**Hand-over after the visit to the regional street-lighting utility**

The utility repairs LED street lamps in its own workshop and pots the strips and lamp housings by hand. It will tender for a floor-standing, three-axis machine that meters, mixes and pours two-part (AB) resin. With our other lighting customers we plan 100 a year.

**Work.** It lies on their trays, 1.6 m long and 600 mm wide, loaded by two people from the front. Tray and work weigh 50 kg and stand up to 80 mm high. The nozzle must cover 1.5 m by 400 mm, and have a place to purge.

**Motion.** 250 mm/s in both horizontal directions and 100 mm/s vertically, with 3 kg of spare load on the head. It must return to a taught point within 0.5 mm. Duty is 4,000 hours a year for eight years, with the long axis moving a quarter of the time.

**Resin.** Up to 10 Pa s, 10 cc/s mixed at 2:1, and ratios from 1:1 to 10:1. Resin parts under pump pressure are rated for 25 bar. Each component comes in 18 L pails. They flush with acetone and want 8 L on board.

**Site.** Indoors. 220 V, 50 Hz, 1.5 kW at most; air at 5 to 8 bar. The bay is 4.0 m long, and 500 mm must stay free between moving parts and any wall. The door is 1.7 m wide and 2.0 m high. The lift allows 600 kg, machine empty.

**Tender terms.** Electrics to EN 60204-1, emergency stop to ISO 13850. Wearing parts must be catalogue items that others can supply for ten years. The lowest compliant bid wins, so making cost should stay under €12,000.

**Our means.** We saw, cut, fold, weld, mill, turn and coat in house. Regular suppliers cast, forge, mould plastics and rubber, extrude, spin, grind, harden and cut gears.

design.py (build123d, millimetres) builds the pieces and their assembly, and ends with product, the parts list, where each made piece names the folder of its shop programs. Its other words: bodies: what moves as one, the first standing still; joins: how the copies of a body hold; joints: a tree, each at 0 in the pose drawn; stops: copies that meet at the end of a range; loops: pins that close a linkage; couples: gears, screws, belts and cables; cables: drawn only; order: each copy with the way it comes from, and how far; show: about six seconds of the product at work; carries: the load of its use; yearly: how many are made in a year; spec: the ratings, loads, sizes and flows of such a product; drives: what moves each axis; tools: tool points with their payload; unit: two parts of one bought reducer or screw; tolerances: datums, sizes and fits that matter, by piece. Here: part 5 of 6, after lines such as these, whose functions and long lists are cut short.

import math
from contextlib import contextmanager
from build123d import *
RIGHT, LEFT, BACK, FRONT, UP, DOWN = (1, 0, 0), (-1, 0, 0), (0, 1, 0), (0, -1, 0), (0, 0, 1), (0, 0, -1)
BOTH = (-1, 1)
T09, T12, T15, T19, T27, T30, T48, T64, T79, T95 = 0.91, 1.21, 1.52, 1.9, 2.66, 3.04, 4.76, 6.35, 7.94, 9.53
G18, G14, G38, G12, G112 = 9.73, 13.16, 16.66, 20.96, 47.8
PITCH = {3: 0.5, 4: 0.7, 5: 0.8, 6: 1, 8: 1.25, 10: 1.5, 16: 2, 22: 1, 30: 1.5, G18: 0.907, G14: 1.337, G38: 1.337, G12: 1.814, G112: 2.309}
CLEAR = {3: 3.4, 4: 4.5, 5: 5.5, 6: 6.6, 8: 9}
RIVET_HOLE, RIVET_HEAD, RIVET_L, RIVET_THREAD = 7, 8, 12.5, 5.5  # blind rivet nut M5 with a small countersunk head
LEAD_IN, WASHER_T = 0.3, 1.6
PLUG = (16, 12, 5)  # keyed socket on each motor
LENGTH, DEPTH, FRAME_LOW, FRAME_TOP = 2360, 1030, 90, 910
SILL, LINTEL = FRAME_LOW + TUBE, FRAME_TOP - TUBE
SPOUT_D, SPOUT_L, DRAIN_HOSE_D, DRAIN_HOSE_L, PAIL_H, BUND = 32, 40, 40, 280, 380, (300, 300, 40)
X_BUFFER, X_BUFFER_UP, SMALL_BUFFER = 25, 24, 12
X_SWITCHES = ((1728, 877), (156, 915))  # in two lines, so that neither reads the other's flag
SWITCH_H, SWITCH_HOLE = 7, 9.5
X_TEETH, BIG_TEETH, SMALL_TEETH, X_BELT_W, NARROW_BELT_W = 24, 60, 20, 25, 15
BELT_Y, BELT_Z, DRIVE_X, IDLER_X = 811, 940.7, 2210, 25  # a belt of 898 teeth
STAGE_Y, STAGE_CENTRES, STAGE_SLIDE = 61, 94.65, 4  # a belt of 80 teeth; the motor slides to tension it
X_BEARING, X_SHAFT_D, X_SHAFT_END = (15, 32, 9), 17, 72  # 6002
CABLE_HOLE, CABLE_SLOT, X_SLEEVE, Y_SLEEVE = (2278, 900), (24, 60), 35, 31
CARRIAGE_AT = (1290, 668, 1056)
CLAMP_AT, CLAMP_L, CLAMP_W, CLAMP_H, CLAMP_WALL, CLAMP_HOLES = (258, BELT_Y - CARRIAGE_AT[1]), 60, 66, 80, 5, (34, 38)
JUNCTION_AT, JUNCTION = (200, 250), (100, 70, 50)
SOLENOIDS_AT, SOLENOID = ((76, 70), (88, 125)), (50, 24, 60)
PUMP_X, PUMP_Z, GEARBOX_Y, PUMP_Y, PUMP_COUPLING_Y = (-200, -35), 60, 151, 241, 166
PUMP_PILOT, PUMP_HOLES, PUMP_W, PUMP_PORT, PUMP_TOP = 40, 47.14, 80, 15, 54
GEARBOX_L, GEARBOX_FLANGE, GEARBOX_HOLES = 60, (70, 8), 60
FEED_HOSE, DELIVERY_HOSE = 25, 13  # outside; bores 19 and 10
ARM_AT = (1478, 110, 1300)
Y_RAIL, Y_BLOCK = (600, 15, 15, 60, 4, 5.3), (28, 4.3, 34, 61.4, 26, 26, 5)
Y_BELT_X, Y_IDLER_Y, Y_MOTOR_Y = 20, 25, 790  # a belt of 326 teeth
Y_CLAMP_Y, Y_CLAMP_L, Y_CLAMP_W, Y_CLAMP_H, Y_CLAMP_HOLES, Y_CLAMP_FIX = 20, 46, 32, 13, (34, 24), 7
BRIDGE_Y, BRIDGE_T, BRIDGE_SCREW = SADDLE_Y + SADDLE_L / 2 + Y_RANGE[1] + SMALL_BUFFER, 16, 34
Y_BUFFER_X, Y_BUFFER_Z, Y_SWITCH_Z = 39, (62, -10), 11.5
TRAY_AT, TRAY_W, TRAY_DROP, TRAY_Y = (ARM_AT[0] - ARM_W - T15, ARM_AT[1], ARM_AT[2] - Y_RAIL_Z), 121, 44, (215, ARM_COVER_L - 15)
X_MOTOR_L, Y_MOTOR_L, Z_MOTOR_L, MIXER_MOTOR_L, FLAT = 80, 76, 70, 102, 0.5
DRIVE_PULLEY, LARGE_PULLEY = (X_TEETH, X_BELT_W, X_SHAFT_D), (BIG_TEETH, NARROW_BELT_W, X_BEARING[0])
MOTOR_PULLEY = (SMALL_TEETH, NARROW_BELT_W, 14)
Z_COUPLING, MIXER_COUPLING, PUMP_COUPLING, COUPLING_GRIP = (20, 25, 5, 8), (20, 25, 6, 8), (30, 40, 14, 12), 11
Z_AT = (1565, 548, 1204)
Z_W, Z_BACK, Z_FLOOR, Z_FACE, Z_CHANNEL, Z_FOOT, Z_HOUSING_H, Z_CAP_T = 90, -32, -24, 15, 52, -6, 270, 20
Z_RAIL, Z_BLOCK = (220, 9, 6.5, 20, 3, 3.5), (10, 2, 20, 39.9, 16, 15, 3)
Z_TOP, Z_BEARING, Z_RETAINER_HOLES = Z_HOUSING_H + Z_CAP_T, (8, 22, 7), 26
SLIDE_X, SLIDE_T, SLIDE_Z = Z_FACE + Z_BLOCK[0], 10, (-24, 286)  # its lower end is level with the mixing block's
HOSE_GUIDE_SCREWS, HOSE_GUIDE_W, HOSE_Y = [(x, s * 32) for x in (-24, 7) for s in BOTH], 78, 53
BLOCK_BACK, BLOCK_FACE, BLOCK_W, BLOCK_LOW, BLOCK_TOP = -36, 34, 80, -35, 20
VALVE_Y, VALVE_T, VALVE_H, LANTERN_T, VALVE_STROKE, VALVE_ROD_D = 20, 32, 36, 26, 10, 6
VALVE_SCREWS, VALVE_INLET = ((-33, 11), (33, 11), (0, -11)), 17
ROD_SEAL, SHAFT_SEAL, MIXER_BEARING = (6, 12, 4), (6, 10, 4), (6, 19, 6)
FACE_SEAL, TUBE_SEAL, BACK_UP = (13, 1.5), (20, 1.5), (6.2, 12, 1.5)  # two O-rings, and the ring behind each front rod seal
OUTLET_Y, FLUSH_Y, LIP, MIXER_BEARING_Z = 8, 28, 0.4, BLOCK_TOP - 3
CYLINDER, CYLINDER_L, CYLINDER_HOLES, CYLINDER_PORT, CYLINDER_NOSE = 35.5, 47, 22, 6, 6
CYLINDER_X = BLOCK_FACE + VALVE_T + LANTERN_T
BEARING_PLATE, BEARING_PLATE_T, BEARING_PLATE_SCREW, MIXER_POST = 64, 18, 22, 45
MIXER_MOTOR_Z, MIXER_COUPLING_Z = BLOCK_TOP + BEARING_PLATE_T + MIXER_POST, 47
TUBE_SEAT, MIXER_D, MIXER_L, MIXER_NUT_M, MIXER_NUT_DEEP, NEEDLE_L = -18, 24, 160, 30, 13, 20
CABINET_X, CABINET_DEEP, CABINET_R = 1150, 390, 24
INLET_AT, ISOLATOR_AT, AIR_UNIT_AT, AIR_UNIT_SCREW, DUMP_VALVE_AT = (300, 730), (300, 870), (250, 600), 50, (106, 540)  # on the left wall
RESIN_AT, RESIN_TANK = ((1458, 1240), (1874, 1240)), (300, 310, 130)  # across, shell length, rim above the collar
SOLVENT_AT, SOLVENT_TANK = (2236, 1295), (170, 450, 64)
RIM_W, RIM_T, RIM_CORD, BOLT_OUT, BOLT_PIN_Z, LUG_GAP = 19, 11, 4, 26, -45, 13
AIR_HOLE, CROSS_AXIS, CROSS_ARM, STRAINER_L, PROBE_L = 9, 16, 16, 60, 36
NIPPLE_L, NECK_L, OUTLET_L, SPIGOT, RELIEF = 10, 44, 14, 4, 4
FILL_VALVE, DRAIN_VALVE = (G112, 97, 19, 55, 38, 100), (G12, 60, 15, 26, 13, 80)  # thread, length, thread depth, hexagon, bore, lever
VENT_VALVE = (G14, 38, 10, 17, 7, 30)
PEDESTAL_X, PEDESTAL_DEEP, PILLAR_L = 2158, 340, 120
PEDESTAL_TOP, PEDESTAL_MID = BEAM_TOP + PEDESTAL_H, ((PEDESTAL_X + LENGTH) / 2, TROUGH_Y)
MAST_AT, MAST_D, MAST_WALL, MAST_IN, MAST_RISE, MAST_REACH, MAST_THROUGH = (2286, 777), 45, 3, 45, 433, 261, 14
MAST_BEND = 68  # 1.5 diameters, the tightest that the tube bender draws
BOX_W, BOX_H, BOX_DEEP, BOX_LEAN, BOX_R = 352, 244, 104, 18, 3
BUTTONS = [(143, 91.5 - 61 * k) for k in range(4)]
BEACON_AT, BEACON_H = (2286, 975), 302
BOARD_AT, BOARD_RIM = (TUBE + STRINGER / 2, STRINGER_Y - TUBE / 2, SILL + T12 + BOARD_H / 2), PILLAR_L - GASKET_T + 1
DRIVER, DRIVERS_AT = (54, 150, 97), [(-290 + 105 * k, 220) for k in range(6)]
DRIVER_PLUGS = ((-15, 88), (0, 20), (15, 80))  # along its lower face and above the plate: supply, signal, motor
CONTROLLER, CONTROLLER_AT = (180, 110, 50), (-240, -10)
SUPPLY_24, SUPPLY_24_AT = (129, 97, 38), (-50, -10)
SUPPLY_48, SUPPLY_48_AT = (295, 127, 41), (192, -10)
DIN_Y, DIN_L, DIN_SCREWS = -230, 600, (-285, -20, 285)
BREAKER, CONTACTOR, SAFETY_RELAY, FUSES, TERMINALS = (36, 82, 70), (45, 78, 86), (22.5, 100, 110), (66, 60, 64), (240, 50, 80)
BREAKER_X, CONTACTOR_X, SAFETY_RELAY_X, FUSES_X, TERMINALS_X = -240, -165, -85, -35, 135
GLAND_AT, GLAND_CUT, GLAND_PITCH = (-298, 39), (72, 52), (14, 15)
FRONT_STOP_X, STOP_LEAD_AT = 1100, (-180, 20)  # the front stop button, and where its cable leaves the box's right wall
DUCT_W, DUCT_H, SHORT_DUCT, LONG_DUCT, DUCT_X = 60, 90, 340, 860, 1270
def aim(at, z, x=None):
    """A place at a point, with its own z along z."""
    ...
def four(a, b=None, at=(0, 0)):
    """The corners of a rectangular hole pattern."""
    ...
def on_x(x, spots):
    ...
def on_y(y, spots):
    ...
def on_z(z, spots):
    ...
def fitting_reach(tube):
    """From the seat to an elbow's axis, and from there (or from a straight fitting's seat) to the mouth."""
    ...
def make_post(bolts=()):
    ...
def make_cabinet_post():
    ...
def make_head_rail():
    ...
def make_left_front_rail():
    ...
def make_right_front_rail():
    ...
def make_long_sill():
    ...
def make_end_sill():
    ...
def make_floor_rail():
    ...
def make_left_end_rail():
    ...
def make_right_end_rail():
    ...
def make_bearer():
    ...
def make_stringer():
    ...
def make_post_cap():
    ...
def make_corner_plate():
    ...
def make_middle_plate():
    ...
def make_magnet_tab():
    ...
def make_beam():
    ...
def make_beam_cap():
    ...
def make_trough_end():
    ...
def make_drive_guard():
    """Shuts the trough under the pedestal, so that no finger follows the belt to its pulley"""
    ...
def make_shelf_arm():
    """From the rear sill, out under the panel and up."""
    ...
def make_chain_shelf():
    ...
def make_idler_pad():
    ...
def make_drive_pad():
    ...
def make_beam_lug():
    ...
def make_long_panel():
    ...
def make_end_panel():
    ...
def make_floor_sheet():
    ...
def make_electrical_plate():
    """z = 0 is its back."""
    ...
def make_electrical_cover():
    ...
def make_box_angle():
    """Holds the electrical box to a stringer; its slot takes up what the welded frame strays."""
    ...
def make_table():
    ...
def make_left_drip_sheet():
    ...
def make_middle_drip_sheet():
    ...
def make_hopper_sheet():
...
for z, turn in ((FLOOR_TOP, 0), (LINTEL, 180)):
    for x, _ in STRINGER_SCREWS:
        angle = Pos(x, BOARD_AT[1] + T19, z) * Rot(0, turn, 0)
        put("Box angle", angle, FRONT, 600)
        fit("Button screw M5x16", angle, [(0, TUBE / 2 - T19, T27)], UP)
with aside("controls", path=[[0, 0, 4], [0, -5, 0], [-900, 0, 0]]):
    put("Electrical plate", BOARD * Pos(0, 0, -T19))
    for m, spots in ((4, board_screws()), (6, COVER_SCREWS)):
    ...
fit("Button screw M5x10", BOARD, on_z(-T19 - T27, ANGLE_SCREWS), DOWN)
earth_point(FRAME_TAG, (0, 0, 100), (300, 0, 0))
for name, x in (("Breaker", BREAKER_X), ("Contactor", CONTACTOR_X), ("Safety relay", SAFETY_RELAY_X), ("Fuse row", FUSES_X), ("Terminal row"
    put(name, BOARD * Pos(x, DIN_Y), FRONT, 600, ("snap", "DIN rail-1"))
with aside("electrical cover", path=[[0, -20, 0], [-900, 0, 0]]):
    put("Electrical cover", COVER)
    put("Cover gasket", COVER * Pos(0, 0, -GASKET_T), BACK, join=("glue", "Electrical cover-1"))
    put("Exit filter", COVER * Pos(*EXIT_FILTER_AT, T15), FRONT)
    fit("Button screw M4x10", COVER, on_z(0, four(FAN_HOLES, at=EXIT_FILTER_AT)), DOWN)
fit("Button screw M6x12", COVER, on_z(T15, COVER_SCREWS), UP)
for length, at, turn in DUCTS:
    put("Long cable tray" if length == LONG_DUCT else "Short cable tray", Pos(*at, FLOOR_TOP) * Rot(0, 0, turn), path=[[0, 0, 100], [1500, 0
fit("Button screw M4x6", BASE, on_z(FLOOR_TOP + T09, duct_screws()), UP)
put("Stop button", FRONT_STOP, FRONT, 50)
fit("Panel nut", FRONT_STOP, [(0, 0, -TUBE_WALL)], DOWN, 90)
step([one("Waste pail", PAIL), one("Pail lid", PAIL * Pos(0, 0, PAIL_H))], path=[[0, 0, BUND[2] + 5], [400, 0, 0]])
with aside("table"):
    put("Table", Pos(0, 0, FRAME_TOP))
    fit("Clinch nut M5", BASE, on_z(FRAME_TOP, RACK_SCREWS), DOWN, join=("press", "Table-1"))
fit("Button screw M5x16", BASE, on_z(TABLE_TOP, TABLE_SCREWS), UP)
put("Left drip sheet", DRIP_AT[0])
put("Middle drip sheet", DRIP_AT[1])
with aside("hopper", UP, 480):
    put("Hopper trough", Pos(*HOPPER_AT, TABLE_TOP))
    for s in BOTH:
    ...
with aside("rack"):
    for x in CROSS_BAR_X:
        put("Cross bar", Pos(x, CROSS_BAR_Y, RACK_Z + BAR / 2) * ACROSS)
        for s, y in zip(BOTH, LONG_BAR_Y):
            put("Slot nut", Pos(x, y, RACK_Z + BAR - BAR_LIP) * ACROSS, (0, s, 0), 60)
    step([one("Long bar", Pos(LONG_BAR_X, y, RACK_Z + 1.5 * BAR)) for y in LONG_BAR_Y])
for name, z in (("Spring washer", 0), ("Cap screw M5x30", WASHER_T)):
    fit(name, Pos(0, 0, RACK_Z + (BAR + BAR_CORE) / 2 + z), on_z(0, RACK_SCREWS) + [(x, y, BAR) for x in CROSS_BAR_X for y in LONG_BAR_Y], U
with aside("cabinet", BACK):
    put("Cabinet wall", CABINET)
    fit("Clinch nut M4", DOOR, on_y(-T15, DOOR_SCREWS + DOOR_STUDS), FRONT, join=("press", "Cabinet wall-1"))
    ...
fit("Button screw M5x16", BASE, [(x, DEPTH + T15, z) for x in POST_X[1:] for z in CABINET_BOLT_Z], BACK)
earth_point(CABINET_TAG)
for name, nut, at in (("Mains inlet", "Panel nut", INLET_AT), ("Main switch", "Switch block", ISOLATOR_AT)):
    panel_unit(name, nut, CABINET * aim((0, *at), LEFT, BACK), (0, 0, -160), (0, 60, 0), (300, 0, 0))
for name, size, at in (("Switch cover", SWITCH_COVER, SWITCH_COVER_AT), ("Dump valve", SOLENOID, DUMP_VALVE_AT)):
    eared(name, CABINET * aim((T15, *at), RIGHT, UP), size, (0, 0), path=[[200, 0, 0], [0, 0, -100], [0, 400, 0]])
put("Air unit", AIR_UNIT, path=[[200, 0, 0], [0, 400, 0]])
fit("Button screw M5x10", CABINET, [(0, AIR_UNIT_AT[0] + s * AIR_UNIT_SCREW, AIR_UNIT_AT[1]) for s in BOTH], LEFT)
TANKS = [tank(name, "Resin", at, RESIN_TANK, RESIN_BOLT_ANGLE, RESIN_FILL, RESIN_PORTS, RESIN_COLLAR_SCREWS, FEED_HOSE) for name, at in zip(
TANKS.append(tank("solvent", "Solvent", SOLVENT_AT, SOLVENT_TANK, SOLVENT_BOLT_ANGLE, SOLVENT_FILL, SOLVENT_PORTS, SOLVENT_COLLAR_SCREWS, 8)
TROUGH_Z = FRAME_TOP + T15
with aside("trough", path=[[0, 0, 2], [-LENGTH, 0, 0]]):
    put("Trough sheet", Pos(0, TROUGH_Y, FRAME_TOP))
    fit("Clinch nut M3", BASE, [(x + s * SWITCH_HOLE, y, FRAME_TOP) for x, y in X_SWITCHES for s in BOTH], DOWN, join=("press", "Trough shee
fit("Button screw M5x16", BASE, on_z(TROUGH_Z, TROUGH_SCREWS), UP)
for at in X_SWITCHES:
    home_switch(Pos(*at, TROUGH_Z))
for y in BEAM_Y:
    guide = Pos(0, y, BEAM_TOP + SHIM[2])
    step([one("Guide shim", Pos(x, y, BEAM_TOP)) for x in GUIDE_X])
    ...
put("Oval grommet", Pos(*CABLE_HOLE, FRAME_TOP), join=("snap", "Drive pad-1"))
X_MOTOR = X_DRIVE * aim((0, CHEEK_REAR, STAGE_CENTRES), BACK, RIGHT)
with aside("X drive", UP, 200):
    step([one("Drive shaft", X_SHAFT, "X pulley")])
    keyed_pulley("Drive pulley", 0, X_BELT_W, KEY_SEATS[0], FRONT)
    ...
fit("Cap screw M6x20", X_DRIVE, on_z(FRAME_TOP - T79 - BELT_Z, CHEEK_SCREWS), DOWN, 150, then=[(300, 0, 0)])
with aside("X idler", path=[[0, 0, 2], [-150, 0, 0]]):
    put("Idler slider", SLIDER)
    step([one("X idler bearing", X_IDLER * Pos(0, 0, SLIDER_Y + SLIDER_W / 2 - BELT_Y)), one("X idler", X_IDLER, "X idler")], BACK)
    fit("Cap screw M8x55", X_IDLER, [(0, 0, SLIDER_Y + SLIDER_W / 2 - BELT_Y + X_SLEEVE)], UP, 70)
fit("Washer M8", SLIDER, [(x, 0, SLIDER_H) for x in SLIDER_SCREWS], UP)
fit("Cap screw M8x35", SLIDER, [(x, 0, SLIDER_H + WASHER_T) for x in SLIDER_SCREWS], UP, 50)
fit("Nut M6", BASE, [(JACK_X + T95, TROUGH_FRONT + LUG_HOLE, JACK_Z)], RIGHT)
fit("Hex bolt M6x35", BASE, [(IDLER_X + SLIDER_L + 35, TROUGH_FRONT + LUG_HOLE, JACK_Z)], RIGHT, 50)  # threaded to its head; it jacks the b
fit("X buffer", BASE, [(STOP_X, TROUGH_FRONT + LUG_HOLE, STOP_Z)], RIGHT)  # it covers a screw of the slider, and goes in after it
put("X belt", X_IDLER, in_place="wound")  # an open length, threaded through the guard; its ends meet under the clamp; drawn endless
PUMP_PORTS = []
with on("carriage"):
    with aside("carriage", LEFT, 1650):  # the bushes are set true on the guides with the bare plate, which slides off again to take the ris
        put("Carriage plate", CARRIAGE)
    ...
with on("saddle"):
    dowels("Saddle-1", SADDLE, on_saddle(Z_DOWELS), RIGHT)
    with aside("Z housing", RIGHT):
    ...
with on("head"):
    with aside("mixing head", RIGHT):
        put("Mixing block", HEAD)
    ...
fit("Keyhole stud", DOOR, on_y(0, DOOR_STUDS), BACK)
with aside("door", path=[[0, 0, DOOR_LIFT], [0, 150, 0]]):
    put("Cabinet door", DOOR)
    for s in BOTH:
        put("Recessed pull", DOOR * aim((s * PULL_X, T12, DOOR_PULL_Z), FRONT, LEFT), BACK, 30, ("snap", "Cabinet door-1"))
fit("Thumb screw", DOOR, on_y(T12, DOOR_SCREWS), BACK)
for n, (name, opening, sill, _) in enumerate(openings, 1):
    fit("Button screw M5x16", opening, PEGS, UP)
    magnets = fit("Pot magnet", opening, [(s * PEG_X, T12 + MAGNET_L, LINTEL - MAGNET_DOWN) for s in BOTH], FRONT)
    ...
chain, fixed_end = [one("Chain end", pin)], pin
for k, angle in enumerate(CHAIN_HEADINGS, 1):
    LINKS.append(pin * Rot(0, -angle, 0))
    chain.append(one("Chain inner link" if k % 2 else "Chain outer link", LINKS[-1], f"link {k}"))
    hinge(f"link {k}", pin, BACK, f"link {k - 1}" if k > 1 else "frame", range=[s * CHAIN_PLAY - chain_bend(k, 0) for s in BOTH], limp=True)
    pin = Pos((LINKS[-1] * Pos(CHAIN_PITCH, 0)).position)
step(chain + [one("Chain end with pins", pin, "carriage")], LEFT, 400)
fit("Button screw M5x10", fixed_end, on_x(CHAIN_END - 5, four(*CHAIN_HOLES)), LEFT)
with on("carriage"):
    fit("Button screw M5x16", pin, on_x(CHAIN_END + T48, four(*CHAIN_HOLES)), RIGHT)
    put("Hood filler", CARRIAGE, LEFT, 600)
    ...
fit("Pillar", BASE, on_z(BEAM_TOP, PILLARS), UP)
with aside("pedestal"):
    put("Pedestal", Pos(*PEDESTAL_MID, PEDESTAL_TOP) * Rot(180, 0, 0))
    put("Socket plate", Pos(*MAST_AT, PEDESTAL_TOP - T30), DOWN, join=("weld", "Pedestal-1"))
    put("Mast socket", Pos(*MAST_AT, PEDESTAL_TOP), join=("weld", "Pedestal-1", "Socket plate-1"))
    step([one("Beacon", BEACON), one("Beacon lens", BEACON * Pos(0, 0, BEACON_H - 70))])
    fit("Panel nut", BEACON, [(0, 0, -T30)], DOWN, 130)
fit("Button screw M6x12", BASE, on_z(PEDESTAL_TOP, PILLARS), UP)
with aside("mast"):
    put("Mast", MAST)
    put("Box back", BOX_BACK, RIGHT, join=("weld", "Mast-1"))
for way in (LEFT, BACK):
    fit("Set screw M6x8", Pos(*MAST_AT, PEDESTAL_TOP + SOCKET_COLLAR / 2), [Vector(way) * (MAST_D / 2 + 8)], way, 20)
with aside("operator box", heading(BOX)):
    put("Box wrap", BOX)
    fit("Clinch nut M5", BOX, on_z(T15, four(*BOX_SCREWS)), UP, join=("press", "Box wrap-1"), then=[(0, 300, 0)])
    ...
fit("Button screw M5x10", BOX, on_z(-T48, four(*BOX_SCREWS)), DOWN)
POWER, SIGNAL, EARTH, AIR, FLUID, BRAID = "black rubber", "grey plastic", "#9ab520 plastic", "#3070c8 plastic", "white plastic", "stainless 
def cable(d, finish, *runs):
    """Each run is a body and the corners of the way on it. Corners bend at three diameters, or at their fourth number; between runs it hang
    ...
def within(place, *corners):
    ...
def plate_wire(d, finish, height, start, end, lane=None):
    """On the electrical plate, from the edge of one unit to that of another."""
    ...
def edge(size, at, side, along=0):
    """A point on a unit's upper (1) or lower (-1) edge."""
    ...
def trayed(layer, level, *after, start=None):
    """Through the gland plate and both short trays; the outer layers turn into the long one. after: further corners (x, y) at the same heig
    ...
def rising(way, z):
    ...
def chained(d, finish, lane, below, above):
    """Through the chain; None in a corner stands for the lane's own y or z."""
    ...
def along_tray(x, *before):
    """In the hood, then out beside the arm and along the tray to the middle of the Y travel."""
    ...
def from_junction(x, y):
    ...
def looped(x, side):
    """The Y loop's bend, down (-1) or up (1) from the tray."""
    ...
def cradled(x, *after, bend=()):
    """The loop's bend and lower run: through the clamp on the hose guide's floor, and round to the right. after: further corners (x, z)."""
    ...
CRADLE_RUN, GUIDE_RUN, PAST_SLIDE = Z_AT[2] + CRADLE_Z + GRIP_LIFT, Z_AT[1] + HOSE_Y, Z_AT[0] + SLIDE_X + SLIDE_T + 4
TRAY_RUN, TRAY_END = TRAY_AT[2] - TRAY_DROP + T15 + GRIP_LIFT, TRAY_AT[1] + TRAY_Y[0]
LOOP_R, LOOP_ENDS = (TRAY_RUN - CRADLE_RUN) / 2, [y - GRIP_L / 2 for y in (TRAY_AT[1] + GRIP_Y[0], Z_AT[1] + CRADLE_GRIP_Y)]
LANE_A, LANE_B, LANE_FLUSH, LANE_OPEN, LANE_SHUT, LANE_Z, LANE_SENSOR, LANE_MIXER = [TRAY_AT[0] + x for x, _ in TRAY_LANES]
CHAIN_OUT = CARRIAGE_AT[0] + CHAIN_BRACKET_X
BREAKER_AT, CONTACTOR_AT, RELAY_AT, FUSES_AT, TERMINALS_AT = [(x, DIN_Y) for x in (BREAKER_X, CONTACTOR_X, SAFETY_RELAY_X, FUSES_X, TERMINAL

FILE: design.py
for k, at in enumerate(DRIVERS_AT):
    supply, signal, motor = [(at[0] + along, at[1] - DRIVER[1] / 2 - PLUG[2], height) for along, height in DRIVER_PLUGS]
    plate_wire(3, SIGNAL, signal[2], edge(CONTROLLER, CONTROLLER_AT, 1, 30 * k - 78), signal[:2], 122 - 10 * k)
    for (u, v, height), pole, size in ((supply, FUSES_X + 11 * k - 27.5, FUSES), (motor, TERMINALS_X + 30 * k - 55, TERMINALS)):
        screw = DIN_Y + 0.38 * size[1]
        cable(6, POWER, ("frame", *within(BOARD, *on_z(height, [(u, v), (u, v - 40), (pole, screw + 60), (pole, screw)]), (pole, screw, 0.75 * size[2]))))

# To the front stop button, along the bearer's underside and behind the front rail
cable(6, SIGNAL, ("frame", *within(BOARD, *on_z(STOP_LEAD_AT[1], [edge(TERMINALS, TERMINALS_AT, 1, 111), (TERMINALS_X + 111, STOP_LEAD_AT[0]), (412, STOP_LEAD_AT[0])])),
                  *on_z(LINTEL - 5, [(BOARD_AT[0] + 412, BOARD_AT[1] - STOP_LEAD_AT[1]), (BOARD_AT[0] + 412, 80), (FRONT_STOP_X, 80)]),
                  (FRONT_STOP_X, 80, HIGH), (FRONT_STOP_X, 35, HIGH)))

# To the pedestal and up the mast
X_PLUG = point(X_MOTOR, (43 + PLUG[2], 0, PLUG[0] - X_MOTOR_L))
for pole, (d, finish, y, z, *rest) in enumerate((
        (7, SIGNAL, 880, 975, *within(MAST, (0, -6, -70), (0, -6, MAST_RISE)), *within(BOX, (-6, -10, 30), (-6, -10, BOX_DEEP - 36))),
        (7, SIGNAL, 891, 990, *within(MAST, (0, 6, -55), (0, 6, MAST_RISE)), *within(BOX, (6, -14, 42), (*BUTTONS[3], 42), (*BUTTONS[3], BOX_DEEP - 35))),
        (7, POWER, 902, X_PLUG[2], (CABLE_HOLE[0], *X_PLUG[1:]), X_PLUG),
        (5, SIGNAL, 918, 1020, (*BEACON_AT, 1020), (*BEACON_AT, PEDESTAL_TOP - 35)))):
    if pole < 2:
        rest[1] = (*rest[1], MAST_BEND)
    cable(d, finish, ("frame", *rising(trayed(2, pole + 1, (CABLE_HOLE[0] - 80, CABLE_HOLE[1] - GLAND_PITCH[1]), (CABLE_HOLE[0], y)), z), *rest))
for (u, v), (_, below) in zip(BUTTONS, BUTTONS[1:]):
    cable(4, SIGNAL, ("frame", *within(BOX, (u, v - 10, BOX_DEEP - 28), (u, below + 10, BOX_DEEP - 28))))

# Level sensors, right X sensor, tank air and dump valve
AIR_PORT, DUMP_Y = CABINET_X + T15 + 24, DEPTH + DUMP_VALVE_AT[0]
for k, ((layer, level), (_, (x, y, z), elbow)) in enumerate(zip(((1, 2), (1, 4), (2, 0)), TANKS)):
    cable(4, SIGNAL, ("frame", *rising(trayed(layer, level, (x, CABLE_HOLE[1] - gland_hole(layer, level)[1])), z), (x, y, z)))
    lane = TANKS[0][2][1]
    way = [(AIR_PORT, DEPTH + AIR_UNIT_AT[0] + 65), (AIR_PORT, lane), (elbow[0], lane)] + [elbow[:2]] * (elbow[1] != lane)
    cable(6, AIR, ("frame", *on_z(AIR_UNIT_AT[1] + 10 - 10 * k, way), elbow))
cable(3, SIGNAL, ("frame", *rising(trayed(1, 3, (X_SWITCHES[0][0], CABLE_HOLE[1])), 300), (*X_SWITCHES[0], LINTEL), (*X_SWITCHES[0], TROUGH_Z)))
coil = (CABINET_X + T15 + SOLENOID[2], DUMP_Y, DUMP_VALVE_AT[1] + 13)
cable(4, POWER, ("frame", *rising(trayed(0, 0, (1244, 1170)), coil[2]), (1244, *coil[1:]), coil))
cable(8, AIR, ("frame", *on_x(AIR_PORT, [(DEPTH + AIR_UNIT_AT[0] - 65, AIR_UNIT_AT[1]), (DUMP_Y, AIR_UNIT_AT[1]), (DUMP_Y, DUMP_VALVE_AT[1] + SOLENOID[0] / 2)])))

# Through the chain: resin, hardener, solvent, air, motor power, signals
JUNCTION_SIDE, JUNCTION_TOP, SOLENOID_PORT = CARRIAGE_AT[0] + JUNCTION_AT[0] - JUNCTION[0] / 2, CARRIAGE_AT[2] + JUNCTION[2], CARRIAGE_AT[2] + 24
for (outlet, *_), inlet, lane, x, y, z in zip(TANKS, PUMP_PORTS[::2], (14, -14), (CHAIN_OUT + 114, CHAIN_OUT + 86), (962, 924), (1270, 1240)):
    chained(FEED_HOSE, FLUID, (lane, 11), [outlet, (*outlet[:2], None), (outlet[0] - 150, None, None)], [(x, None, None), (x, y, z), (*inlet[:2], z), inlet])
outlet = TANKS[2][0]
for finish, lane, below, x, z, valve in ((FLUID, 10, [outlet, (*outlet[:2], None), (outlet[0], None, None)], 1416, SOLENOID_PORT, 1),
                                         (AIR, 22, [(AIR_PORT, None, DUMP_VALVE_AT[1] - SOLENOID[0] / 2), (AIR_PORT, None, None)], 1428, SOLENOID_PORT - 12, 0)):
    port, side = point(CARRIAGE * Pos(*SOLENOIDS_AT[valve]), (-SOLENOID[0] / 2, 0, 24)), 1312 + 12 * valve
    turn = CHAIN_OUT + 56 + lane
    round_bracket = [(CHAIN_OUT + 12, None, None), (turn, None, 1194), (turn, 1020, 1194), (turn, 952, z + 70)]
    chained(8, finish, (lane, -14), below, [*round_bracket, (x, 952, z + 70), (x, 952, z), (side, 952, z), (side, *port[1:]), port])
cable(6, AIR, ("carriage", (1383, 750, SOLENOID_PORT), (1383, 781, SOLENOID_PORT)))  # on to the flush block, to blow the mixer dry
for d, finish, lane, level, rise, x in ((14, POWER, -24, 3, 1320, CHAIN_OUT + 55), (10, SIGNAL, -8, 2, 1370, CHAIN_OUT + 78)):
    chained(d, finish, (lane, -14), [*rising(trayed(0, level, (rise, 1045)), None), (rise - 110, None, None)], [(x, None, None), (x, 935, None), (x, 935, JUNCTION_TOP)])

# In the hood, from the junction box
Y_SWITCH_Y, GEAR_MOTOR_PLUG = ARM_AT[1] + BRIDGE_Y - SWITCH_H / 2, (-28.5 - PLUG[2], 0, PLUG[0] - GEARBOX_L - Y_MOTOR_L)
plug = point(Y_MOTOR, GEAR_MOTOR_PLUG)
cable(6, POWER, ("carriage", *on_y(plug[1], [(1462, JUNCTION_TOP), (1462, 1160), (plug[0], 1160)]), plug))
cable(3, SIGNAL, ("carriage", *on_x(ARM_AT[0] + Y_BUFFER_X, [(895, JUNCTION_TOP), (895, 1352), (Y_SWITCH_Y, 1352), (Y_SWITCH_Y, 1324.5)])))
for x, z, valve in ((1387, 1076, 0), (1399, 1084, 1), (1357, 1068, 1)):  # the coils of dispensing, solvent and flushing air
    y = CARRIAGE_AT[1] + SOLENOIDS_AT[valve][1]
    for s, colour in ((-1.5, "red plastic"), (1.5, POWER)):
        way = [(890 + s, z), (890 + s, 1197 + s), (y - s, 1197 + s), (y - s, CARRIAGE_AT[2] + SOLENOID[2])]
        cable(2, colour, ("carriage", (JUNCTION_SIDE, *way[0]), *on_x(x, way)))

for pump, x, z, high in zip(PUMP_X, (1458, 1446), (1060, 1067), (1186, 1180)):
    plug = point(CARRIAGE * aim((pump, GEARBOX_Y, PUMP_Z), BACK, UP), GEAR_MOTOR_PLUG)
    cable(6, POWER, ("carriage", *on_z(z, [(x + 16, 883), (x + 16, 674), (plug[0] + 70, 674), plug[:2]]), plug))
    switch = CARRIAGE_AT[1] + PUMP_Y + PUMP_PORT + 9
    for s, colour in ((-1.2, "red plastic"), (1.2, POWER)):
        cable(2, colour, ("carriage", (x + s, switch + 10, JUNCTION_TOP), *on_z(high + s, [(x + s, switch + 10), (plug[0], switch + 10), (plug[0], switch)])))

# Along the arm to the head; the span from the hose guide to the head is the slack for Z
BEFORE_SLIDE = Z_AT[0] + SLIDE_X - 10
for outlet, s, x, bends, turn, z in zip(PUMP_PORTS[1::2], BOTH, (LANE_A, LANE_B), ((715, 715), (830, 730)), (1655, 1622), (CRADLE_RUN, CRADLE_RUN + 15)):
    port = point(HEAD, (BLOCK_FACE + VALVE_INLET, s * VALVE_Y, -VALVE_H / 2 - fitting_reach(DELIVERY_HOSE)[1]))
    cable(DELIVERY_HOSE, BRAID, ("carriage", outlet, *on_z(TRAY_RUN, [outlet[:2], (outlet[0], bends[0]), (x, bends[1]), (x, TRAY_END)])), cradled(x, (TRAY_AT[0], z)),
          ("head", (BEFORE_SLIDE, GUIDE_RUN, z), (turn, GUIDE_RUN, z, 28), (*port[:2], z), port))
port = point(HEAD, (0, FLUSH_Y, BLOCK_LOW - fitting_reach(6)[1]))
cable(6, FLUID, along_tray(LANE_FLUSH, *[(LANE_FLUSH, y, SOLENOID_PORT) for y in (781, 760)]), cradled(LANE_FLUSH, (1425, 1136), (1465, 1136), bend=[30]),
      ("head", (BEFORE_SLIDE, GUIDE_RUN, 1136), (PAST_SLIDE, GUIDE_RUN, 1136), (*port[:2], 1136), port))
rise, reach = fitting_reach(4)
for port, x, z in ((CYLINDER_PORT, LANE_SHUT, 1152), (CYLINDER_L - CYLINDER_PORT, LANE_OPEN, 1145)):
    tee = HEAD * Pos(CYLINDER_X + port, 0, CYLINDER / 2 + rise)
    cable(4, AIR, along_tray(x, (x, 726, SOLENOID_PORT), (x, 705, SOLENOID_PORT)), cradled(x, (1435, z), (1465, z)),
          ("head", (BEFORE_SLIDE, GUIDE_RUN, z), (tee.position.X, GUIDE_RUN, z), *within(tee, (0, HOSE_Y, 0), (0, VALVE_Y + reach, 0))))
    cable(4, AIR, ("head", *within(tee, (0, VALVE_Y - reach, 0), (0, reach - VALVE_Y, 0))))
cable(6, POWER, from_junction(LANE_Z, 932), (*cradled(LANE_Z, (TRAY_AT[0] + 10, CRADLE_RUN), (TRAY_AT[0] + 10, 1176)), (*Z_AT[:2], 1176), point(Z_AXIS, (0, 0, -PLUG[2]))))
cable(3, SIGNAL, from_junction(LANE_SENSOR, 921), (*cradled(LANE_SENSOR, (TRAY_AT[0] + 10, CRADLE_RUN), (TRAY_AT[0] + 10, 1168)),
                                                   *on_x(1560, [(571.5, 1168), (571.5, Z_AT[2] + Z_HOUSING_H - SWITCH_H)])))
plug = point(MIXER_MOTOR, (0, -28.5 - PLUG[2], PLUG[0] - MIXER_MOTOR_L))
cable(6, POWER, from_junction(LANE_MIXER, 910),
      (*looped(LANE_MIXER, 1), (LANE_MIXER, 526, TRAY_RUN + 2 * LOOP_R), *on_z(CLIP.position.Z - 3, [(LANE_MIXER, 526), (1505, 526), (1505, GUIDE_RUN), (1530, GUIDE_RUN)])),
      ("head", (PAST_SLIDE, GUIDE_RUN, plug[2]), (plug[0], GUIDE_RUN, plug[2]), plug))


def copies(piece, shape):
    return [place * shape for place in PLACES[piece]]


if __name__ == "__main__":
    assembly = Compound(children=[
        *copies("Post", make_post()),  # Post
        *copies("Long sill", make_long_sill()),  # Long sill
        *copies("Head rail", make_head_rail()),  # Head rail
        *copies("Left front rail", make_left_front_rail()),  # Left front rail
        *copies("Right front rail", make_right_front_rail()),  # Right front rail
        *copies("End sill", make_end_sill()),  # End sill
        *copies("Left end rail", make_left_end_rail()),  # Left end rail
        *copies("Right end rail", make_right_end_rail()),  # Right end rail
        *copies("Floor rail", make_floor_rail()),  # Floor rail
        *copies("Bearer", make_bearer()),  # Bearer
        *copies("Cabinet post", make_cabinet_post()),  # Cabinet post
        *copies("Stringer", make_stringer()),  # Stringer
        *copies("Post cap", make_post_cap()),  # Post cap
        *copies("Corner plate", make_corner_plate()),  # Corner plate
        *copies("Middle plate", make_middle_plate()),  # Middle plate
        *copies("Magnet tab", make_magnet_tab()),  # Magnet tab
        *copies("Beam", make_beam()),  # Beam
        *copies("Beam cap", make_beam_cap()),  # Beam cap
        *copies("Idler pad", make_idler_pad()),  # Idler pad
        *copies("Drive pad", make_drive_pad()),  # Drive pad
        *copies("Trough end", make_trough_end()),  # Trough end
        *copies("Drive guard", make_drive_guard()),  # Drive guard
        *copies("Beam lug", make_beam_lug()),  # Beam lug
        *copies("Shelf arm", make_shelf_arm()),  # Shelf arm
        *copies("Chain shelf", make_chain_shelf()),  # Chain shelf
        *copies("Rivet nut", make_rivet_nut()),  # Rivet nut
        *copies("Castor fork", make_castor_fork()),  # Castor fork
        *copies("Castor wheel", make_castor_wheel()),  # Castor wheel
        *copies("Cap screw M8x12", make_cap_screw(8, 12)),  # Cap screw M8x12
        *copies("Foot nut", make_nut(16, 24, 14.8)),  # Foot nut
        *copies("Levelling foot", make_levelling_foot()),  # Levelling foot
        *copies("Floor sheet", make_floor_sheet()),  # Floor sheet
        *copies("Pail tray", make_pail_tray()),  # Pail tray
        *copies("Box angle", make_box_angle()),  # Box angle
        *copies("Button screw M5x16", make_button_screw(5, 16)),  # Button screw M5x16
        *copies("Electrical plate", make_electrical_plate()),  # Electrical plate
        *copies("Filter fan", make_filter(25)),  # Filter fan
        *copies("Gland plate", make_gland_plate()),  # Gland plate
        *copies("Clinch nut M4", make_clinch_nut(4)),  # Clinch nut M4
        *copies("Stepper drive", make_drive()),  # Stepper drive
        *copies("Button screw M4x10", make_button_screw(4, 10)),  # Button screw M4x10
        *copies("Mixer drive", make_drive()),  # Mixer drive
        *copies("Motion controller", make_case(CONTROLLER)),  # Motion controller
        *copies("Supply 24 V", make_case(SUPPLY_24)),  # Supply 24 V
        *copies("Supply 48 V", make_case(SUPPLY_48)),  # Supply 48 V
        *copies("DIN rail", make_din_rail()),  # DIN rail
        *copies("Button screw M4x6", make_button_screw(4, 6)),  # Button screw M4x6
        *copies("Earth tag", make_earth_tag()),  # Earth tag
        *copies("Toothed washer", make_ring(4.3, 8, 0.5)),  # Toothed washer
        *copies("Breaker", make_din_unit(BREAKER)),  # Breaker
        *copies("Contactor", make_din_unit(CONTACTOR)),  # Contactor
        *copies("Safety relay", make_din_unit(SAFETY_RELAY)),  # Safety relay
        *copies("Fuse row", make_din_unit(FUSES)),  # Fuse row
        *copies("Terminal row", make_din_unit(TERMINALS)),  # Terminal row
        *copies("Electrical cover", make_electrical_cover()),  # Electrical cover
        *copies("Cover gasket", make_cover_gasket()),  # Cover gasket
        *copies("Exit filter", make_filter(12)),  # Exit filter
        *copies("Short cable tray", make_cable_tray(SHORT_DUCT)),  # Short cable tray
        *copies("Long cable tray", make_cable_tray(LONG_DUCT)),  # Long cable tray
        *copies("Waste pail", make_waste_pail()),  # Waste pail
        *copies("Pail lid", make_pail_lid()),  # Pail lid
        *copies("Table", make_table()),  # Table
        *copies("Clinch nut M5", make_clinch_nut(5)),  # Clinch nut M5
        *copies("Left drip sheet", make_left_drip_sheet()),  # Left drip sheet
        *copies("Middle drip sheet", make_middle_drip_sheet()),  # Middle drip sheet
        *copies("Hopper trough", make_hopper_trough()),  # Hopper trough
        *copies("Hopper side", make_hopper_side()),  # Hopper side
        *copies("Hopper sheet", make_hopper_sheet()),  # Hopper sheet
        *copies("Hopper spout", make_hopper_spout()),  # Hopper spout
        *copies("Drain hose", make_ring(SPOUT_D - 0.25, DRAIN_HOSE_D, DRAIN_HOSE_L)),  # Drain hose
        *copies("Hose clip", make_hose_clip()),  # Hose clip
        *copies("Cross bar", make_cross_bar()),  # Cross bar
        *copies("Slot nut", make_slot_nut()),  # Slot nut
        *copies("Long bar", make_long_bar()),  # Long bar
        *copies("Spring washer", make_ring(5.1, 8.8, WASHER_T)),  # Spring washer
        *copies("Cap screw M5x30", make_cap_screw(5, 30)),  # Cap screw M5x30
        *copies("Cabinet wall", make_cabinet_wall()),  # Cabinet wall
        *copies("Cabinet floor", make_cabinet_floor()),  # Cabinet floor
        *copies("Cabinet top", make_cabinet_top()),  # Cabinet top
        *copies("Clinch nut M6", make_clinch_nut(6)),  # Clinch nut M6
        *copies("Mains inlet", make_panel_unit((32, 4), (26, 24))),  # Mains inlet
        *copies("Panel nut", make_nut(22, 27, 5)),  # Panel nut
        *copies("Main switch", make_panel_unit((60, 6), (40, 30))),  # Main switch
        *copies("Switch block", make_switch_block()),  # Switch block
        *copies("Switch cover", make_switch_cover()),  # Switch cover
        *copies("Dump valve", make_solenoid_valve()),  # Dump valve
        *copies("Air unit", make_air_unit()),  # Air unit
        *copies("Relief valve", make_screw_in(17, 14, 30)),  # Relief valve
        *copies("Button screw M5x10", make_button_screw(5, 10)),  # Button screw M5x10
        *copies("Resin shell", make_resin_shell()),  # Resin shell
        *copies("Resin dish", make_resin_dish()),  # Resin dish
        *copies("Outlet nipple", make_outlet_nipple()),  # Outlet nipple
        *copies("Tank boss", make_tank_boss()),  # Tank boss
        *copies("Resin collar", make_resin_collar()),  # Resin collar
        *copies("Resin rim", make_resin_rim()),  # Resin rim
        *copies("Resin lug", make_resin_lug()),  # Resin lug
        *copies("Button screw M6x12", make_button_screw(6, 12)),  # Button screw M6x12
        *copies("Grommet", make_grommet()),  # Grommet
        *copies("Box grommet", make_grommet(T19)),  # Box grommet
        *copies("Drain valve", make_ball_valve(DRAIN_VALVE)),  # Drain valve
        *copies("Drain lever", make_valve_lever(DRAIN_VALVE)),  # Drain lever
        *copies("Strainer", make_strainer()),  # Strainer
        *copies("Tank fitting 25", make_fitting(G12, FEED_HOSE)),  # Tank fitting 25
        *copies("Level sensor", make_screw_in(19, 16, 20, PROBE_L)),  # Level sensor
        *copies("Air cross", make_air_cross()),  # Air cross
        *copies("Vent valve", make_ball_valve(VENT_VALVE, vent=3)),  # Vent valve
        *copies("Vent lever", make_valve_lever(VENT_VALVE, vent=3)),  # Vent lever
        *copies("Tank gauge", make_tank_gauge()),  # Tank gauge
        *copies("Resin seal", make_o_ring(RESIN_TANK[0], RIM_CORD)),  # Resin seal
        *copies("Resin lid", make_resin_lid()),  # Resin lid
        *copies("Lid nipple", make_lid_nipple()),  # Lid nipple
        *copies("Swing bolt", make_swing_bolt()),  # Swing bolt
        *copies("Hinge pin", make_hinge_pin()),  # Hinge pin
        *copies("Pin clip", make_pin_clip()),  # Pin clip
        *copies("Eye nut", make_eye_nut()),  # Eye nut
        *copies("Tank air elbow", make_fitting(G14, 6, RIGHT)),  # Tank air elbow
        *copies("Lid plug", make_set_screw(G14, 10)),  # Lid plug
        *copies("Fill valve", make_ball_valve(FILL_VALVE)),  # Fill valve
        *copies("Fill lever", make_valve_lever(FILL_VALVE)),  # Fill lever
        *copies("Funnel", make_funnel()),  # Funnel
        *copies("Funnel neck", make_funnel_neck()),  # Funnel neck
        *copies("Solvent shell", make_solvent_shell()),  # Solvent shell
        *copies("Solvent dish", make_solvent_dish()),  # Solvent dish
        *copies("Solvent collar", make_solvent_collar()),  # Solvent collar
        *copies("Solvent rim", make_solvent_rim()),  # Solvent rim
        *copies("Solvent lug", make_solvent_lug()),  # Solvent lug
        *copies("Tank fitting 8", make_fitting(G12, 8)),  # Tank fitting 8
        *copies("Solvent seal", make_o_ring(SOLVENT_TANK[0], RIM_CORD)),  # Solvent seal
        *copies("Solvent lid", make_solvent_lid()),  # Solvent lid
        *copies("Trough sheet", make_trough_sheet()),  # Trough sheet
        *copies("Clinch nut M3", make_clinch_nut(3)),  # Clinch nut M3
        *copies("Home switch", make_home_switch()),  # Home switch
        *copies("Button screw M3x12", make_button_screw(3, 12)),  # Button screw M3x12
        *copies("X buffer", make_buffer(16, X_BUFFER, 6)),  # X buffer
        *copies("Guide shim", make_guide_shim()),  # Guide shim
        *copies("X guide", make_x_guide()),  # X guide
        *copies("Cap screw M6x16", make_cap_screw(6, 16)),  # Cap screw M6x16
        *copies("X bush", make_x_bush()),  # X bush
        *copies("Guide stop", make_guide_stop()),  # Guide stop
        *copies("Button screw M8x20", make_button_screw(8, 20)),  # Button screw M8x20
        *copies("Oval grommet", make_oval_grommet()),  # Oval grommet
        *copies("Drive shaft", make_drive_shaft()),  # Drive shaft
        *copies("Key", make_key()),  # Key
        *copies("Drive pulley", make_pulley(*DRIVE_PULLEY, keyed=True)),  # Drive pulley
        *copies("Set screw M4x6", make_set_screw(4, 6)),  # Set screw M4x6
        *copies("X bearing outer ring", make_outer_ring(X_BEARING)),  # X bearing outer ring
        *copies("X bearing inner ring", make_inner_ring(X_BEARING)),  # X bearing inner ring
        *copies("Front cheek", make_front_cheek()),  # Front cheek
        *copies("Motor cheek", make_motor_cheek()),  # Motor cheek
        *copies("Large pulley", make_pulley(*LARGE_PULLEY, keyed=True)),  # Large pulley
        *copies("X motor", make_motor(86, X_MOTOR_L, 14, RIGHT)),  # X motor
        *copies("X motor shaft", make_flat_shaft(14, 37)),  # X motor shaft
        *copies("Cap screw M6x30", make_cap_screw(6, 30)),  # Cap screw M6x30
        *copies("Flange nut", make_flange_nut()),  # Flange nut
        *copies("Motor pulley", make_pulley(*MOTOR_PULLEY)),  # Motor pulley
        *copies("Stage belt", make_belt(BIG_TEETH, SMALL_TEETH, STAGE_CENTRES, NARROW_BELT_W)),  # Stage belt

        *copies("Cap screw M6x20", make_cap_screw(6, 20)),  # Cap screw M6x20
        *copies("Idler slider", make_idler_slider()),  # Idler slider
        *copies("X idler bearing", make_ring(8, 14, X_SLEEVE)),  # X idler bearing
        *copies("X idler", make_idler(X_TEETH, X_BELT_W)),  # X idler
        *copies("Cap screw M8x55", make_cap_screw(8, 55)),  # Cap screw M8x55
        *copies("Washer M8", make_ring(8.4, 16, WASHER_T)),  # Washer M8
        *copies("Cap screw M8x35", make_cap_screw(8, 35)),  # Cap screw M8x35
        *copies("Nut M6", make_nut(6, 10, 5.2)),  # Nut M6
        *copies("Hex bolt M6x35", make_hex_bolt(6, 35, 10, 4)),  # Hex bolt M6x35
        *copies("X clamp plate", make_clamp_plate(CLAMP_L, CLAMP_W, 10, 6, CLAMP_HOLES, X_BELT_W)),  # X clamp plate
        *copies("X belt", make_belt(X_TEETH, X_TEETH, DRIVE_X - IDLER_X, X_BELT_W)),  # X belt
        *copies("Belt spacer", make_belt_spacer()),  # Belt spacer
        *copies("Carriage plate", make_carriage_plate()),  # Carriage plate
        *copies("Dowel", make_dowel()),  # Dowel
        *copies("Riser", make_riser()),  # Riser
        *copies("Gusset", make_gusset()),  # Gusset
        *copies("Cap screw M8x30", make_cap_screw(8, 30)),  # Cap screw M8x30
        *copies("Cap screw M6x35", make_cap_screw(6, 35)),  # Cap screw M6x35
        *copies("Home flag", make_home_flag()),  # Home flag
        *copies("Cap screw M8x20", make_cap_screw(8, 20)),  # Cap screw M8x20
        *copies("Cap screw M6x110", make_cap_screw(6, 110)),  # Cap screw M6x110
        *copies("Pump bracket", make_pump_bracket()),  # Pump bracket
        *copies("Cap screw M5x20", make_cap_screw(5, 20)),  # Cap screw M5x20
        *copies("Pump motor", make_gear_motor()),  # Pump motor
        *copies("Pump motor shaft", make_flat_shaft(14, 32)),  # Pump motor shaft
        *copies("Cap screw M5x16", make_cap_screw(5, 16)),  # Cap screw M5x16
        *copies("Pump coupling", make_coupling(*PUMP_COUPLING)),  # Pump coupling
        *copies("Pressure switch", make_screw_in(19, 18, 30)),  # Pressure switch
        *copies("Gear pump", make_gear_pump()),  # Gear pump
        *copies("Gear pump shaft", make_flat_shaft(12, 52, 0.1)),  # Gear pump shaft
        *copies("Pump elbow 25", make_fitting(G38, FEED_HOSE, RIGHT)),  # Pump elbow 25
        *copies("Pump elbow 13", make_fitting(G38, DELIVERY_HOSE, RIGHT)),  # Pump elbow 13
        *copies("Junction box", make_case(JUNCTION)),  # Junction box
        *copies("Dispense solenoid", make_solenoid_valve()),  # Dispense solenoid
        *copies("Flush solenoid", make_solenoid_valve(BOTH)),  # Flush solenoid
        *copies("Hood apron", make_hood_apron()),  # Hood apron
        *copies("Chain bracket", make_chain_bracket()),  # Chain bracket
        *copies("Arm beam", make_arm_beam()),  # Arm beam
        *copies("Y rail", make_profile_rail(Y_RAIL)),  # Y rail
        *copies("Cap screw M4x20", make_cap_screw(4, 20)),  # Cap screw M4x20
        *copies("Y block", make_rail_block(Y_RAIL, Y_BLOCK)),  # Y block
        *copies("Y motor", make_gear_motor()),  # Y motor
        *copies("Y motor shaft", make_flat_shaft(14, 32)),  # Y motor shaft
        *copies("Y pulley", make_pulley(*MOTOR_PULLEY)),  # Y pulley
        *copies("Y motor plate", make_y_motor_plate()),  # Y motor plate
        *copies("Cap screw M4x10", make_cap_screw(4, 10)),  # Cap screw M4x10
        *copies("Y idler bearing", make_ring(6, 14, Y_SLEEVE)),  # Y idler bearing
        *copies("Y idler", make_idler(SMALL_TEETH, NARROW_BELT_W)),  # Y idler
        *copies("Button screw M6x40", make_button_screw(6, 40)),  # Button screw M6x40
        *copies("Y clamp plate", make_clamp_plate(Y_CLAMP_L, Y_CLAMP_W, 6, CLEAR[4], Y_CLAMP_HOLES, NARROW_BELT_W)),  # Y clamp plate
        *copies("Y belt", make_belt(SMALL_TEETH, SMALL_TEETH, Y_MOTOR_Y - Y_IDLER_Y, NARROW_BELT_W)),  # Y belt
        *copies("Y belt block", make_y_belt_block()),  # Y belt block
        *copies("Button screw M4x20", make_button_screw(4, 20)),  # Button screw M4x20
        *copies("Saddle", make_saddle()),  # Saddle
        *copies("Cap screw M4x16", make_cap_screw(4, 16)),  # Cap screw M4x16
        *copies("Arm bridge", make_arm_bridge()),  # Arm bridge
        *copies("Small buffer", make_buffer(10, SMALL_BUFFER, 4)),  # Small buffer
        *copies("Arm end plate", make_arm_end_plate()),  # Arm end plate
        *copies("Arm strip", make_arm_strip()),  # Arm strip
        *copies("Cap screw M5x60", make_cap_screw(5, 60)),  # Cap screw M5x60
        *copies("Arm cover", make_arm_cover()),  # Arm cover
        *copies("Hose tray", make_hose_tray()),  # Hose tray
        *copies("Hose clamp bed", make_hose_clamp_bed()),  # Hose clamp bed
        *copies("Hose clamp", make_hose_clamp()),  # Hose clamp
        *copies("Z housing", make_z_housing()),  # Z housing
        *copies("Z motor mount", make_z_motor_mount()),  # Z motor mount
        *copies("Cap screw M6x8", make_cap_screw(6, 8)),  # Cap screw M6x8
        *copies("Hose arm", make_hose_arm()),  # Hose arm
        *copies("Button screw M4x12", make_button_screw(4, 12)),  # Button screw M4x12
        *copies("Cable clip", make_cable_clip()),  # Cable clip
        *copies("Hose guide", make_hose_guide()),  # Hose guide
        *copies("Z rail", make_profile_rail(Z_RAIL)),  # Z rail
        *copies("Cap screw M3x8", make_cap_screw(3, 8)),  # Cap screw M3x8
        *copies("Z block", make_rail_block(Z_RAIL, Z_BLOCK)),  # Z block
        *copies("Z motor", make_motor(42, Z_MOTOR_L, 5, DOWN)),  # Z motor
        *copies("Z motor shaft", make_flat_shaft(5, 24)),  # Z motor shaft
        *copies("Cap screw M3x16", make_cap_screw(3, 16)),  # Cap screw M3x16
        *copies("Z coupling", make_coupling(*Z_COUPLING)),  # Z coupling
        *copies("Ball screw", make_ball_screw()),  # Ball screw
        *copies("Ball nut", make_ball_nut()),  # Ball nut
        *copies("Z nut block", make_z_nut_block()),  # Z nut block
        *copies("Z cap", make_z_cap()),  # Z cap
        *copies("Cap screw M5x25", make_cap_screw(5, 25)),  # Cap screw M5x25
        *copies("Z bearing outer ring", make_outer_ring(Z_BEARING)),  # Z bearing outer ring
        *copies("Z bearing inner ring", make_inner_ring(Z_BEARING)),  # Z bearing inner ring
        *copies("Lock nut", make_lock_nut()),  # Lock nut
        *copies("Z retainer", make_z_retainer()),  # Z retainer
        *copies("Round knob", make_round_knob()),  # Round knob
        *copies("Mixing block", make_mixing_block()),  # Mixing block
        *copies("Port plug", make_port_plug()),  # Port plug
        *copies("Shaft seal", make_lip_seal(*SHAFT_SEAL)),  # Shaft seal
        *copies("Back-up ring", make_ring(*BACK_UP)),  # Back-up ring
        *copies("Mixer shaft", make_mixer_shaft()),  # Mixer shaft
        *copies("Mixer bearing outer ring", make_outer_ring(MIXER_BEARING)),  # Mixer bearing outer ring
        *copies("Mixer bearing inner ring", make_inner_ring(MIXER_BEARING)),  # Mixer bearing inner ring
        *copies("Bearing plate", make_bearing_plate()),  # Bearing plate
        *copies("Motor post", make_standoff(4, 8, MIXER_POST)),  # Motor post
        *copies("Spacer sleeve", make_ring(6.1, 10, MIXER_COUPLING_Z - MIXER_BEARING_Z - 2 * MIXER_BEARING[2])),  # Spacer sleeve
        *copies("Mixer coupling", make_coupling(*MIXER_COUPLING)),  # Mixer coupling
        *copies("Valve body", make_valve_body()),  # Valve body
        *copies("Rod seal", make_lip_seal(*ROD_SEAL)),  # Rod seal
        *copies("Face seal", make_o_ring(*FACE_SEAL)),  # Face seal
        *copies("Valve lantern", make_valve_lantern()),  # Valve lantern
        *copies("Air cylinder", make_air_cylinder()),  # Air cylinder
        *copies("Cylinder rod", make_cylinder_rod()),  # Cylinder rod
        *copies("Valve rod", make_valve_rod()),  # Valve rod
        *copies("Air elbow", make_fitting(5, 4, LEFT)),  # Air elbow
        *copies("Air tee", make_fitting(5, 4, LEFT, RIGHT)),  # Air tee
        *copies("Cap screw M4x55", make_cap_screw(4, 55)),  # Cap screw M4x55
        *copies("Resin fitting", make_fitting(G18, DELIVERY_HOSE)),  # Resin fitting
        *copies("Flush check valve", make_fitting(5, 6)),  # Flush check valve
        *copies("Z slide", make_z_slide()),  # Z slide
        *copies("Button screw M5x20", make_button_screw(5, 20)),  # Button screw M5x20
        *copies("Cap screw M3x10", make_cap_screw(3, 10)),  # Cap screw M3x10
        *copies("Mixer motor", make_motor(57, MIXER_MOTOR_L, 8, FRONT)),  # Mixer motor
        *copies("Mixer motor shaft", make_flat_shaft(8, 22)),  # Mixer motor shaft
        *copies("Mixer tube", make_mixer_tube()),  # Mixer tube
        *copies("Mixer element", make_mixer_element()),  # Mixer element
        *copies("Mixer nut", make_mixer_nut()),  # Mixer nut
        *copies("Tube seal", make_o_ring(*TUBE_SEAL)),  # Tube seal
        *copies("Needle", make_needle()),  # Needle
        *copies("Cabinet door", make_cabinet_door()),  # Cabinet door
        *copies("Keyhole stud", make_collar_screw(6, 1.6, 12)),  # Keyhole stud
        *copies("Thumb screw", make_collar_screw(8, 6, 16)),  # Thumb screw
        *copies("Pot magnet", make_pot_magnet()),  # Pot magnet
        *copies("Long panel", make_long_panel()),  # Long panel
        *copies("Recessed pull", make_recessed_pull()),  # Recessed pull
        *copies("End panel", make_end_panel()),  # End panel
        *copies("Chain end", make_chain_end()),  # Chain end
        *copies("Chain end with pins", make_chain_end(pins=True)),  # Chain end with pins
        *copies("Chain inner link", make_chain_inner_link()),  # Chain inner link
        *copies("Chain outer link", make_chain_outer_link()),  # Chain outer link
        *copies("Hood filler", make_hood_filler()),  # Hood filler
        *copies("Hood wrap", make_hood_wrap()),  # Hood wrap
        *copies("Hood front", make_hood_front()),  # Hood front
        *copies("Hood back", make_hood_back()),  # Hood back
        *copies("Hatch disc", make_hatch_disc()),  # Hatch disc
        *copies("Hatch ring", make_hatch_ring()),  # Hatch ring
        *copies("Pillar", make_standoff(6, 13, PILLAR_L)),  # Pillar
        *copies("Pedestal", make_pedestal()),  # Pedestal
        *copies("Socket plate", make_socket_plate()),  # Socket plate
        *copies("Mast socket", make_mast_socket()),  # Mast socket
        *copies("Beacon", make_panel_unit((44, 14), (22, BEACON_H - 110), (44, BEACON_H - 70), (30, BEACON_H - 10), (44, BEACON_H))),  # Beacon
        *copies("Beacon lens", make_beacon_lens()),  # Beacon lens
        *copies("Mast", make_mast()),  # Mast
        *copies("Box back", make_box_back()),  # Box back
        *copies("Set screw M6x8", make_set_screw(6, 8)),  # Set screw M6x8
        *copies("Box wrap", make_box_wrap()),  # Box wrap
        *copies("Box end", make_box_end()),  # Box end
        *copies("Touch screen", make_touch_screen()),  # Touch screen
        *copies("Screen glass", make_screen_glass()),  # Screen glass
        *copies("Push button", make_panel_unit((29, 8), (22, 11))),  # Push button
        *copies("Stop button", make_panel_unit((29, 8), (20, 12), (30, 20))),  # Stop button
    ])


# ---------------------------------------------------------------- the product

S235, DC01, STAINLESS = "mild steel S235", "steel DC01", "stainless steel 304"
PLATE, SHEET, PROFILE = "aluminium 6061-T6", "aluminium 5052-H32", "aluminium 6063-T6"
GREY, BLUE, RED, TEAL, LIGHT = "#5a5a5c paint", "#3b3a72 paint", "#a85558 paint", "#3f8583 paint", "#b4b6c0 paint"
LILAC, VIOLET, MAGENTA, ZINC, BRIGHT, BLACK = "#a98aa8 paint", "#6a6890 paint", "#8a3a78 paint", "zinc steel", "aluminium", "black plastic"

MADE = {
    (S235, GREY): ("Post", "Cabinet post", "Long sill", "Head rail", "Left front rail", "Right front rail", "End sill", "Left end rail", "Right end rail",
                   "Floor rail", "Bearer", "Stringer", "Post cap", "Corner plate", "Middle plate", "Magnet tab", "Beam", "Beam cap", "Beam lug", "Idler pad",
                   "Drive pad", "Drive guard", "Trough end", "Shelf arm"),
    (S235, LIGHT): ("Mast", "Box back"),
    (S235, RED): ("Hopper spout",),
    (S235, ZINC): ("Guide stop", "Idler slider", "Chain bracket", "Y motor plate", "Z retainer"),
    (S235, LILAC): ("Pedestal", "Socket plate", "Mast socket"),
    (DC01, GREY): ("Floor sheet", "Pail tray", "Chain shelf"),
    (DC01, BLUE): ("Long panel", "End panel"),
    (DC01, RED): ("Table", "Left drip sheet", "Middle drip sheet", "Hopper sheet", "Hopper trough", "Hopper side"),
    (DC01, TEAL): ("Cabinet wall", "Cabinet floor", "Cabinet top", "Cabinet door", "Hood wrap", "Hood front", "Hood back", "Hood apron", "Hood filler",
                   "Hatch disc", "Hatch ring"),
    (DC01, LIGHT): ("Trough sheet",),
    (DC01, VIOLET): ("Box wrap", "Box end"),
    (DC01, ZINC): ("Electrical plate", "Electrical cover", "Box angle", "Home flag"),
    (STAINLESS, TEAL): ("Resin collar", "Solvent collar"),
    (STAINLESS, "stainless steel"): (
        "Resin shell", "Resin dish", "Resin rim", "Resin lug", "Resin lid", "Solvent shell", "Solvent dish", "Solvent rim", "Solvent lug", "Solvent lid",
        "Outlet nipple", "Tank boss", "Lid nipple", "Funnel", "Funnel neck", "Hose arm", "Mixing block", "Valve body", "Valve rod"),
    ("stainless steel 420", "stainless steel"): ("Mixer shaft",),
    ("steel C45", "blackened steel"): ("Drive shaft",),
    (PLATE, BRIGHT): ("Front cheek", "Motor cheek", "Carriage plate", "Riser", "Gusset", "Y belt block", "Saddle", "Arm bridge", "Arm end plate", "Z housing",
                      "Z motor mount", "Z nut block", "Z cap", "Z slide", "Bearing plate", "Valve lantern", "Mixer nut", "Pump bracket", "Hose clamp bed", "Hose clamp"),
    (PROFILE, BRIGHT): ("Arm beam", "Belt spacer"),
    (PROFILE, "#1c2014 paint"): ("Cross bar", "Long bar"),
    (SHEET, BRIGHT): ("Arm cover", "Hose tray", "Hose guide"),
    (SHEET, MAGENTA): ("Arm strip",),
}


def thread(male, d, spots, way, length, pitch=None):
    return [{"male": male, "d": d, "pitch": pitch or PITCH[d], "from": list(spot), "to": list(Vector(spot) + Vector(way) * length)} for spot in spots]


def female(d, spots, way, length):
    return thread(False, d, spots, way, length)


def stud(d, length, top=0, pitch=None):
    return thread(True, d, [(0, 0, top)], DOWN, length, pitch)


def hub_thread(teeth, belt, bore):
    return female(4, [(bore / 2 + 8.5, 0, hub_screw_z(belt))], LEFT, 8.5)


def coupling_threads(d, length, first, second):
    return [female(4, [(d / 2, 0, k * length)], LEFT, (d - bore) / 2)[0] for k, bore in ((0.2, first), (0.8, second))]


def valve_threads(d, length, deep, *_):
    return [female(d, [(0, 0, s * length / 2)], (0, 0, -s), deep)[0] for s in BOTH]


def block_threads(rail, size):
    return female(rail[4], on_z(size[0], four(*size[4:6])), DOWN, size[6])


def buy(title, material, finish, *parts):
    """One bought article; each of its parts is (name, grams) or (name, grams, threads)."""
    for name, grams, *threads in parts:
        pieces[name] = {"bought": title, "material": material, "finish": finish, "grams": grams, **({"threads": threads[0]} if threads else {})}


pieces = {name: {"folder": name.lower().replace(" ", "_"), "material": material, "finish": finish} for (material, finish), names in MADE.items() for name in names}
pieces["Mixing block"]["threads"] = female(MIXER_NUT_M, [(0, 0, BLOCK_LOW)], UP, MIXER_NUT_DEEP)
pieces["Mixer nut"]["threads"] = stud(MIXER_NUT_M, 10.5, -2.5)
for name, valve, plain in (("Lid nipple", FILL_VALVE, NIPPLE_L), ("Funnel neck", FILL_VALVE, NECK_L), ("Outlet nipple", DRAIN_VALVE, OUTLET_L)):
    pieces[name]["threads"] = stud(valve[0], valve[2] - 2 - RELIEF, plain + valve[2] - 2)

# Standard parts. Set screws, and the screws of carriage and head, go in with thread locker; pipe threads with sealant.
STANDARDS = {"Cap screw": "ISO4762", "Button screw": "ISO7380", "Hex bolt": "ISO4017", "Set screw": "ISO4026", "Clinch nut": "CLINCH", "Washer": "ISO7089", "Nut": "ISO4032"}
pieces |= {name: {"bought": name.replace(kind, standard)} for name in PLACES for kind, standard in STANDARDS.items() if name.startswith(kind + " M")}
pieces |= {"Foot nut": {"bought": "ISO4032 M16"}, "Lock nut": {"bought": "ISO10511 M8x1"}, "Pin clip": {"bought": "DIN6799 8"}, "Dowel": {"bought": "ISO2338 5x16"}}
pieces |= {f"{name} bearing {ring} ring": {"bought": f"BEARING {size}"} for name, size in (("X", 6002), ("Z", 608), ("Mixer", 626)) for ring in ("inner", "outer")}
buy("blind rivet nut M5, reduced head, sheet 0.5-3, steel", "steel", ZINC, ("Rivet nut", 1.64, female(5, [(0, 0, RIVET_THREAD - RIVET_L)], DOWN, RIVET_THREAD)))
buy("serrated flange nut M6, class 8, zinc plated, DIN 6923", "steel", ZINC, ("Flange nut", 3.8, female(6, [(0, 0, 0)], UP, 6)))
buy("spring washer DIN 7980 M5", "spring steel", "blackened steel", ("Spring washer", 0.5))
buy("spacer sleeve 6.1 x 10 x 18", STAINLESS, "stainless steel", ("Spacer sleeve", 7))
buy("slot nut 8 M5", "steel", ZINC, ("Slot nut", 9, female(5, [(0, 0, 1.2)], DOWN, 6.6)))
buy("hexagon standoff M4 x 45, male-female", "steel", ZINC, ("Motor post", 18, stud(4, 8) + female(4, [(0, 0, MIXER_POST)], DOWN, 12)))
buy("hexagon standoff M6 x 120, male-female", "steel", ZINC, ("Pillar", 130, stud(6, 8) + female(6, [(0, 0, PILLAR_L)], DOWN, 12)))
buy("swing bolt DIN 444 M10 x 65 A2", STAINLESS, "stainless steel", ("Swing bolt", 52, stud(10, 26, 65)))
buy("eye nut DIN 582 M10 A2", STAINLESS, "stainless steel", ("Eye nut", 75, female(10, [(0, 0, 0)], UP, 11)))
buy("grooved clevis pin 10 x 26 A2", STAINLESS, "stainless steel", ("Hinge pin", 19))
buy("parallel key DIN 6885 A 5 x 5 x 20", "steel C45", "steel", ("Key", 4))
buy("toothed lock washer DIN 6797 M4", "spring steel", ZINC, ("Toothed washer", 0.14))
buy("rubber grommet 6 for a 9 hole", "rubber NBR", "black rubber", ("Grommet", 0.7))
buy("rubber grommet 6 for a 9 hole, sheet 2", "rubber NBR", "black rubber", ("Box grommet", 0.6))
buy("oval rubber grommet for a 24 x 60 hole", "rubber NBR", "black rubber", ("Oval grommet", 5))
buy("cable clip 6", "PA6", BLACK, ("Cable clip", 0.6))
buy("keyhole stud M4, neck 6 x 1.6, head 12", "steel", ZINC, ("Keyhole stud", 4, stud(4, 8)))
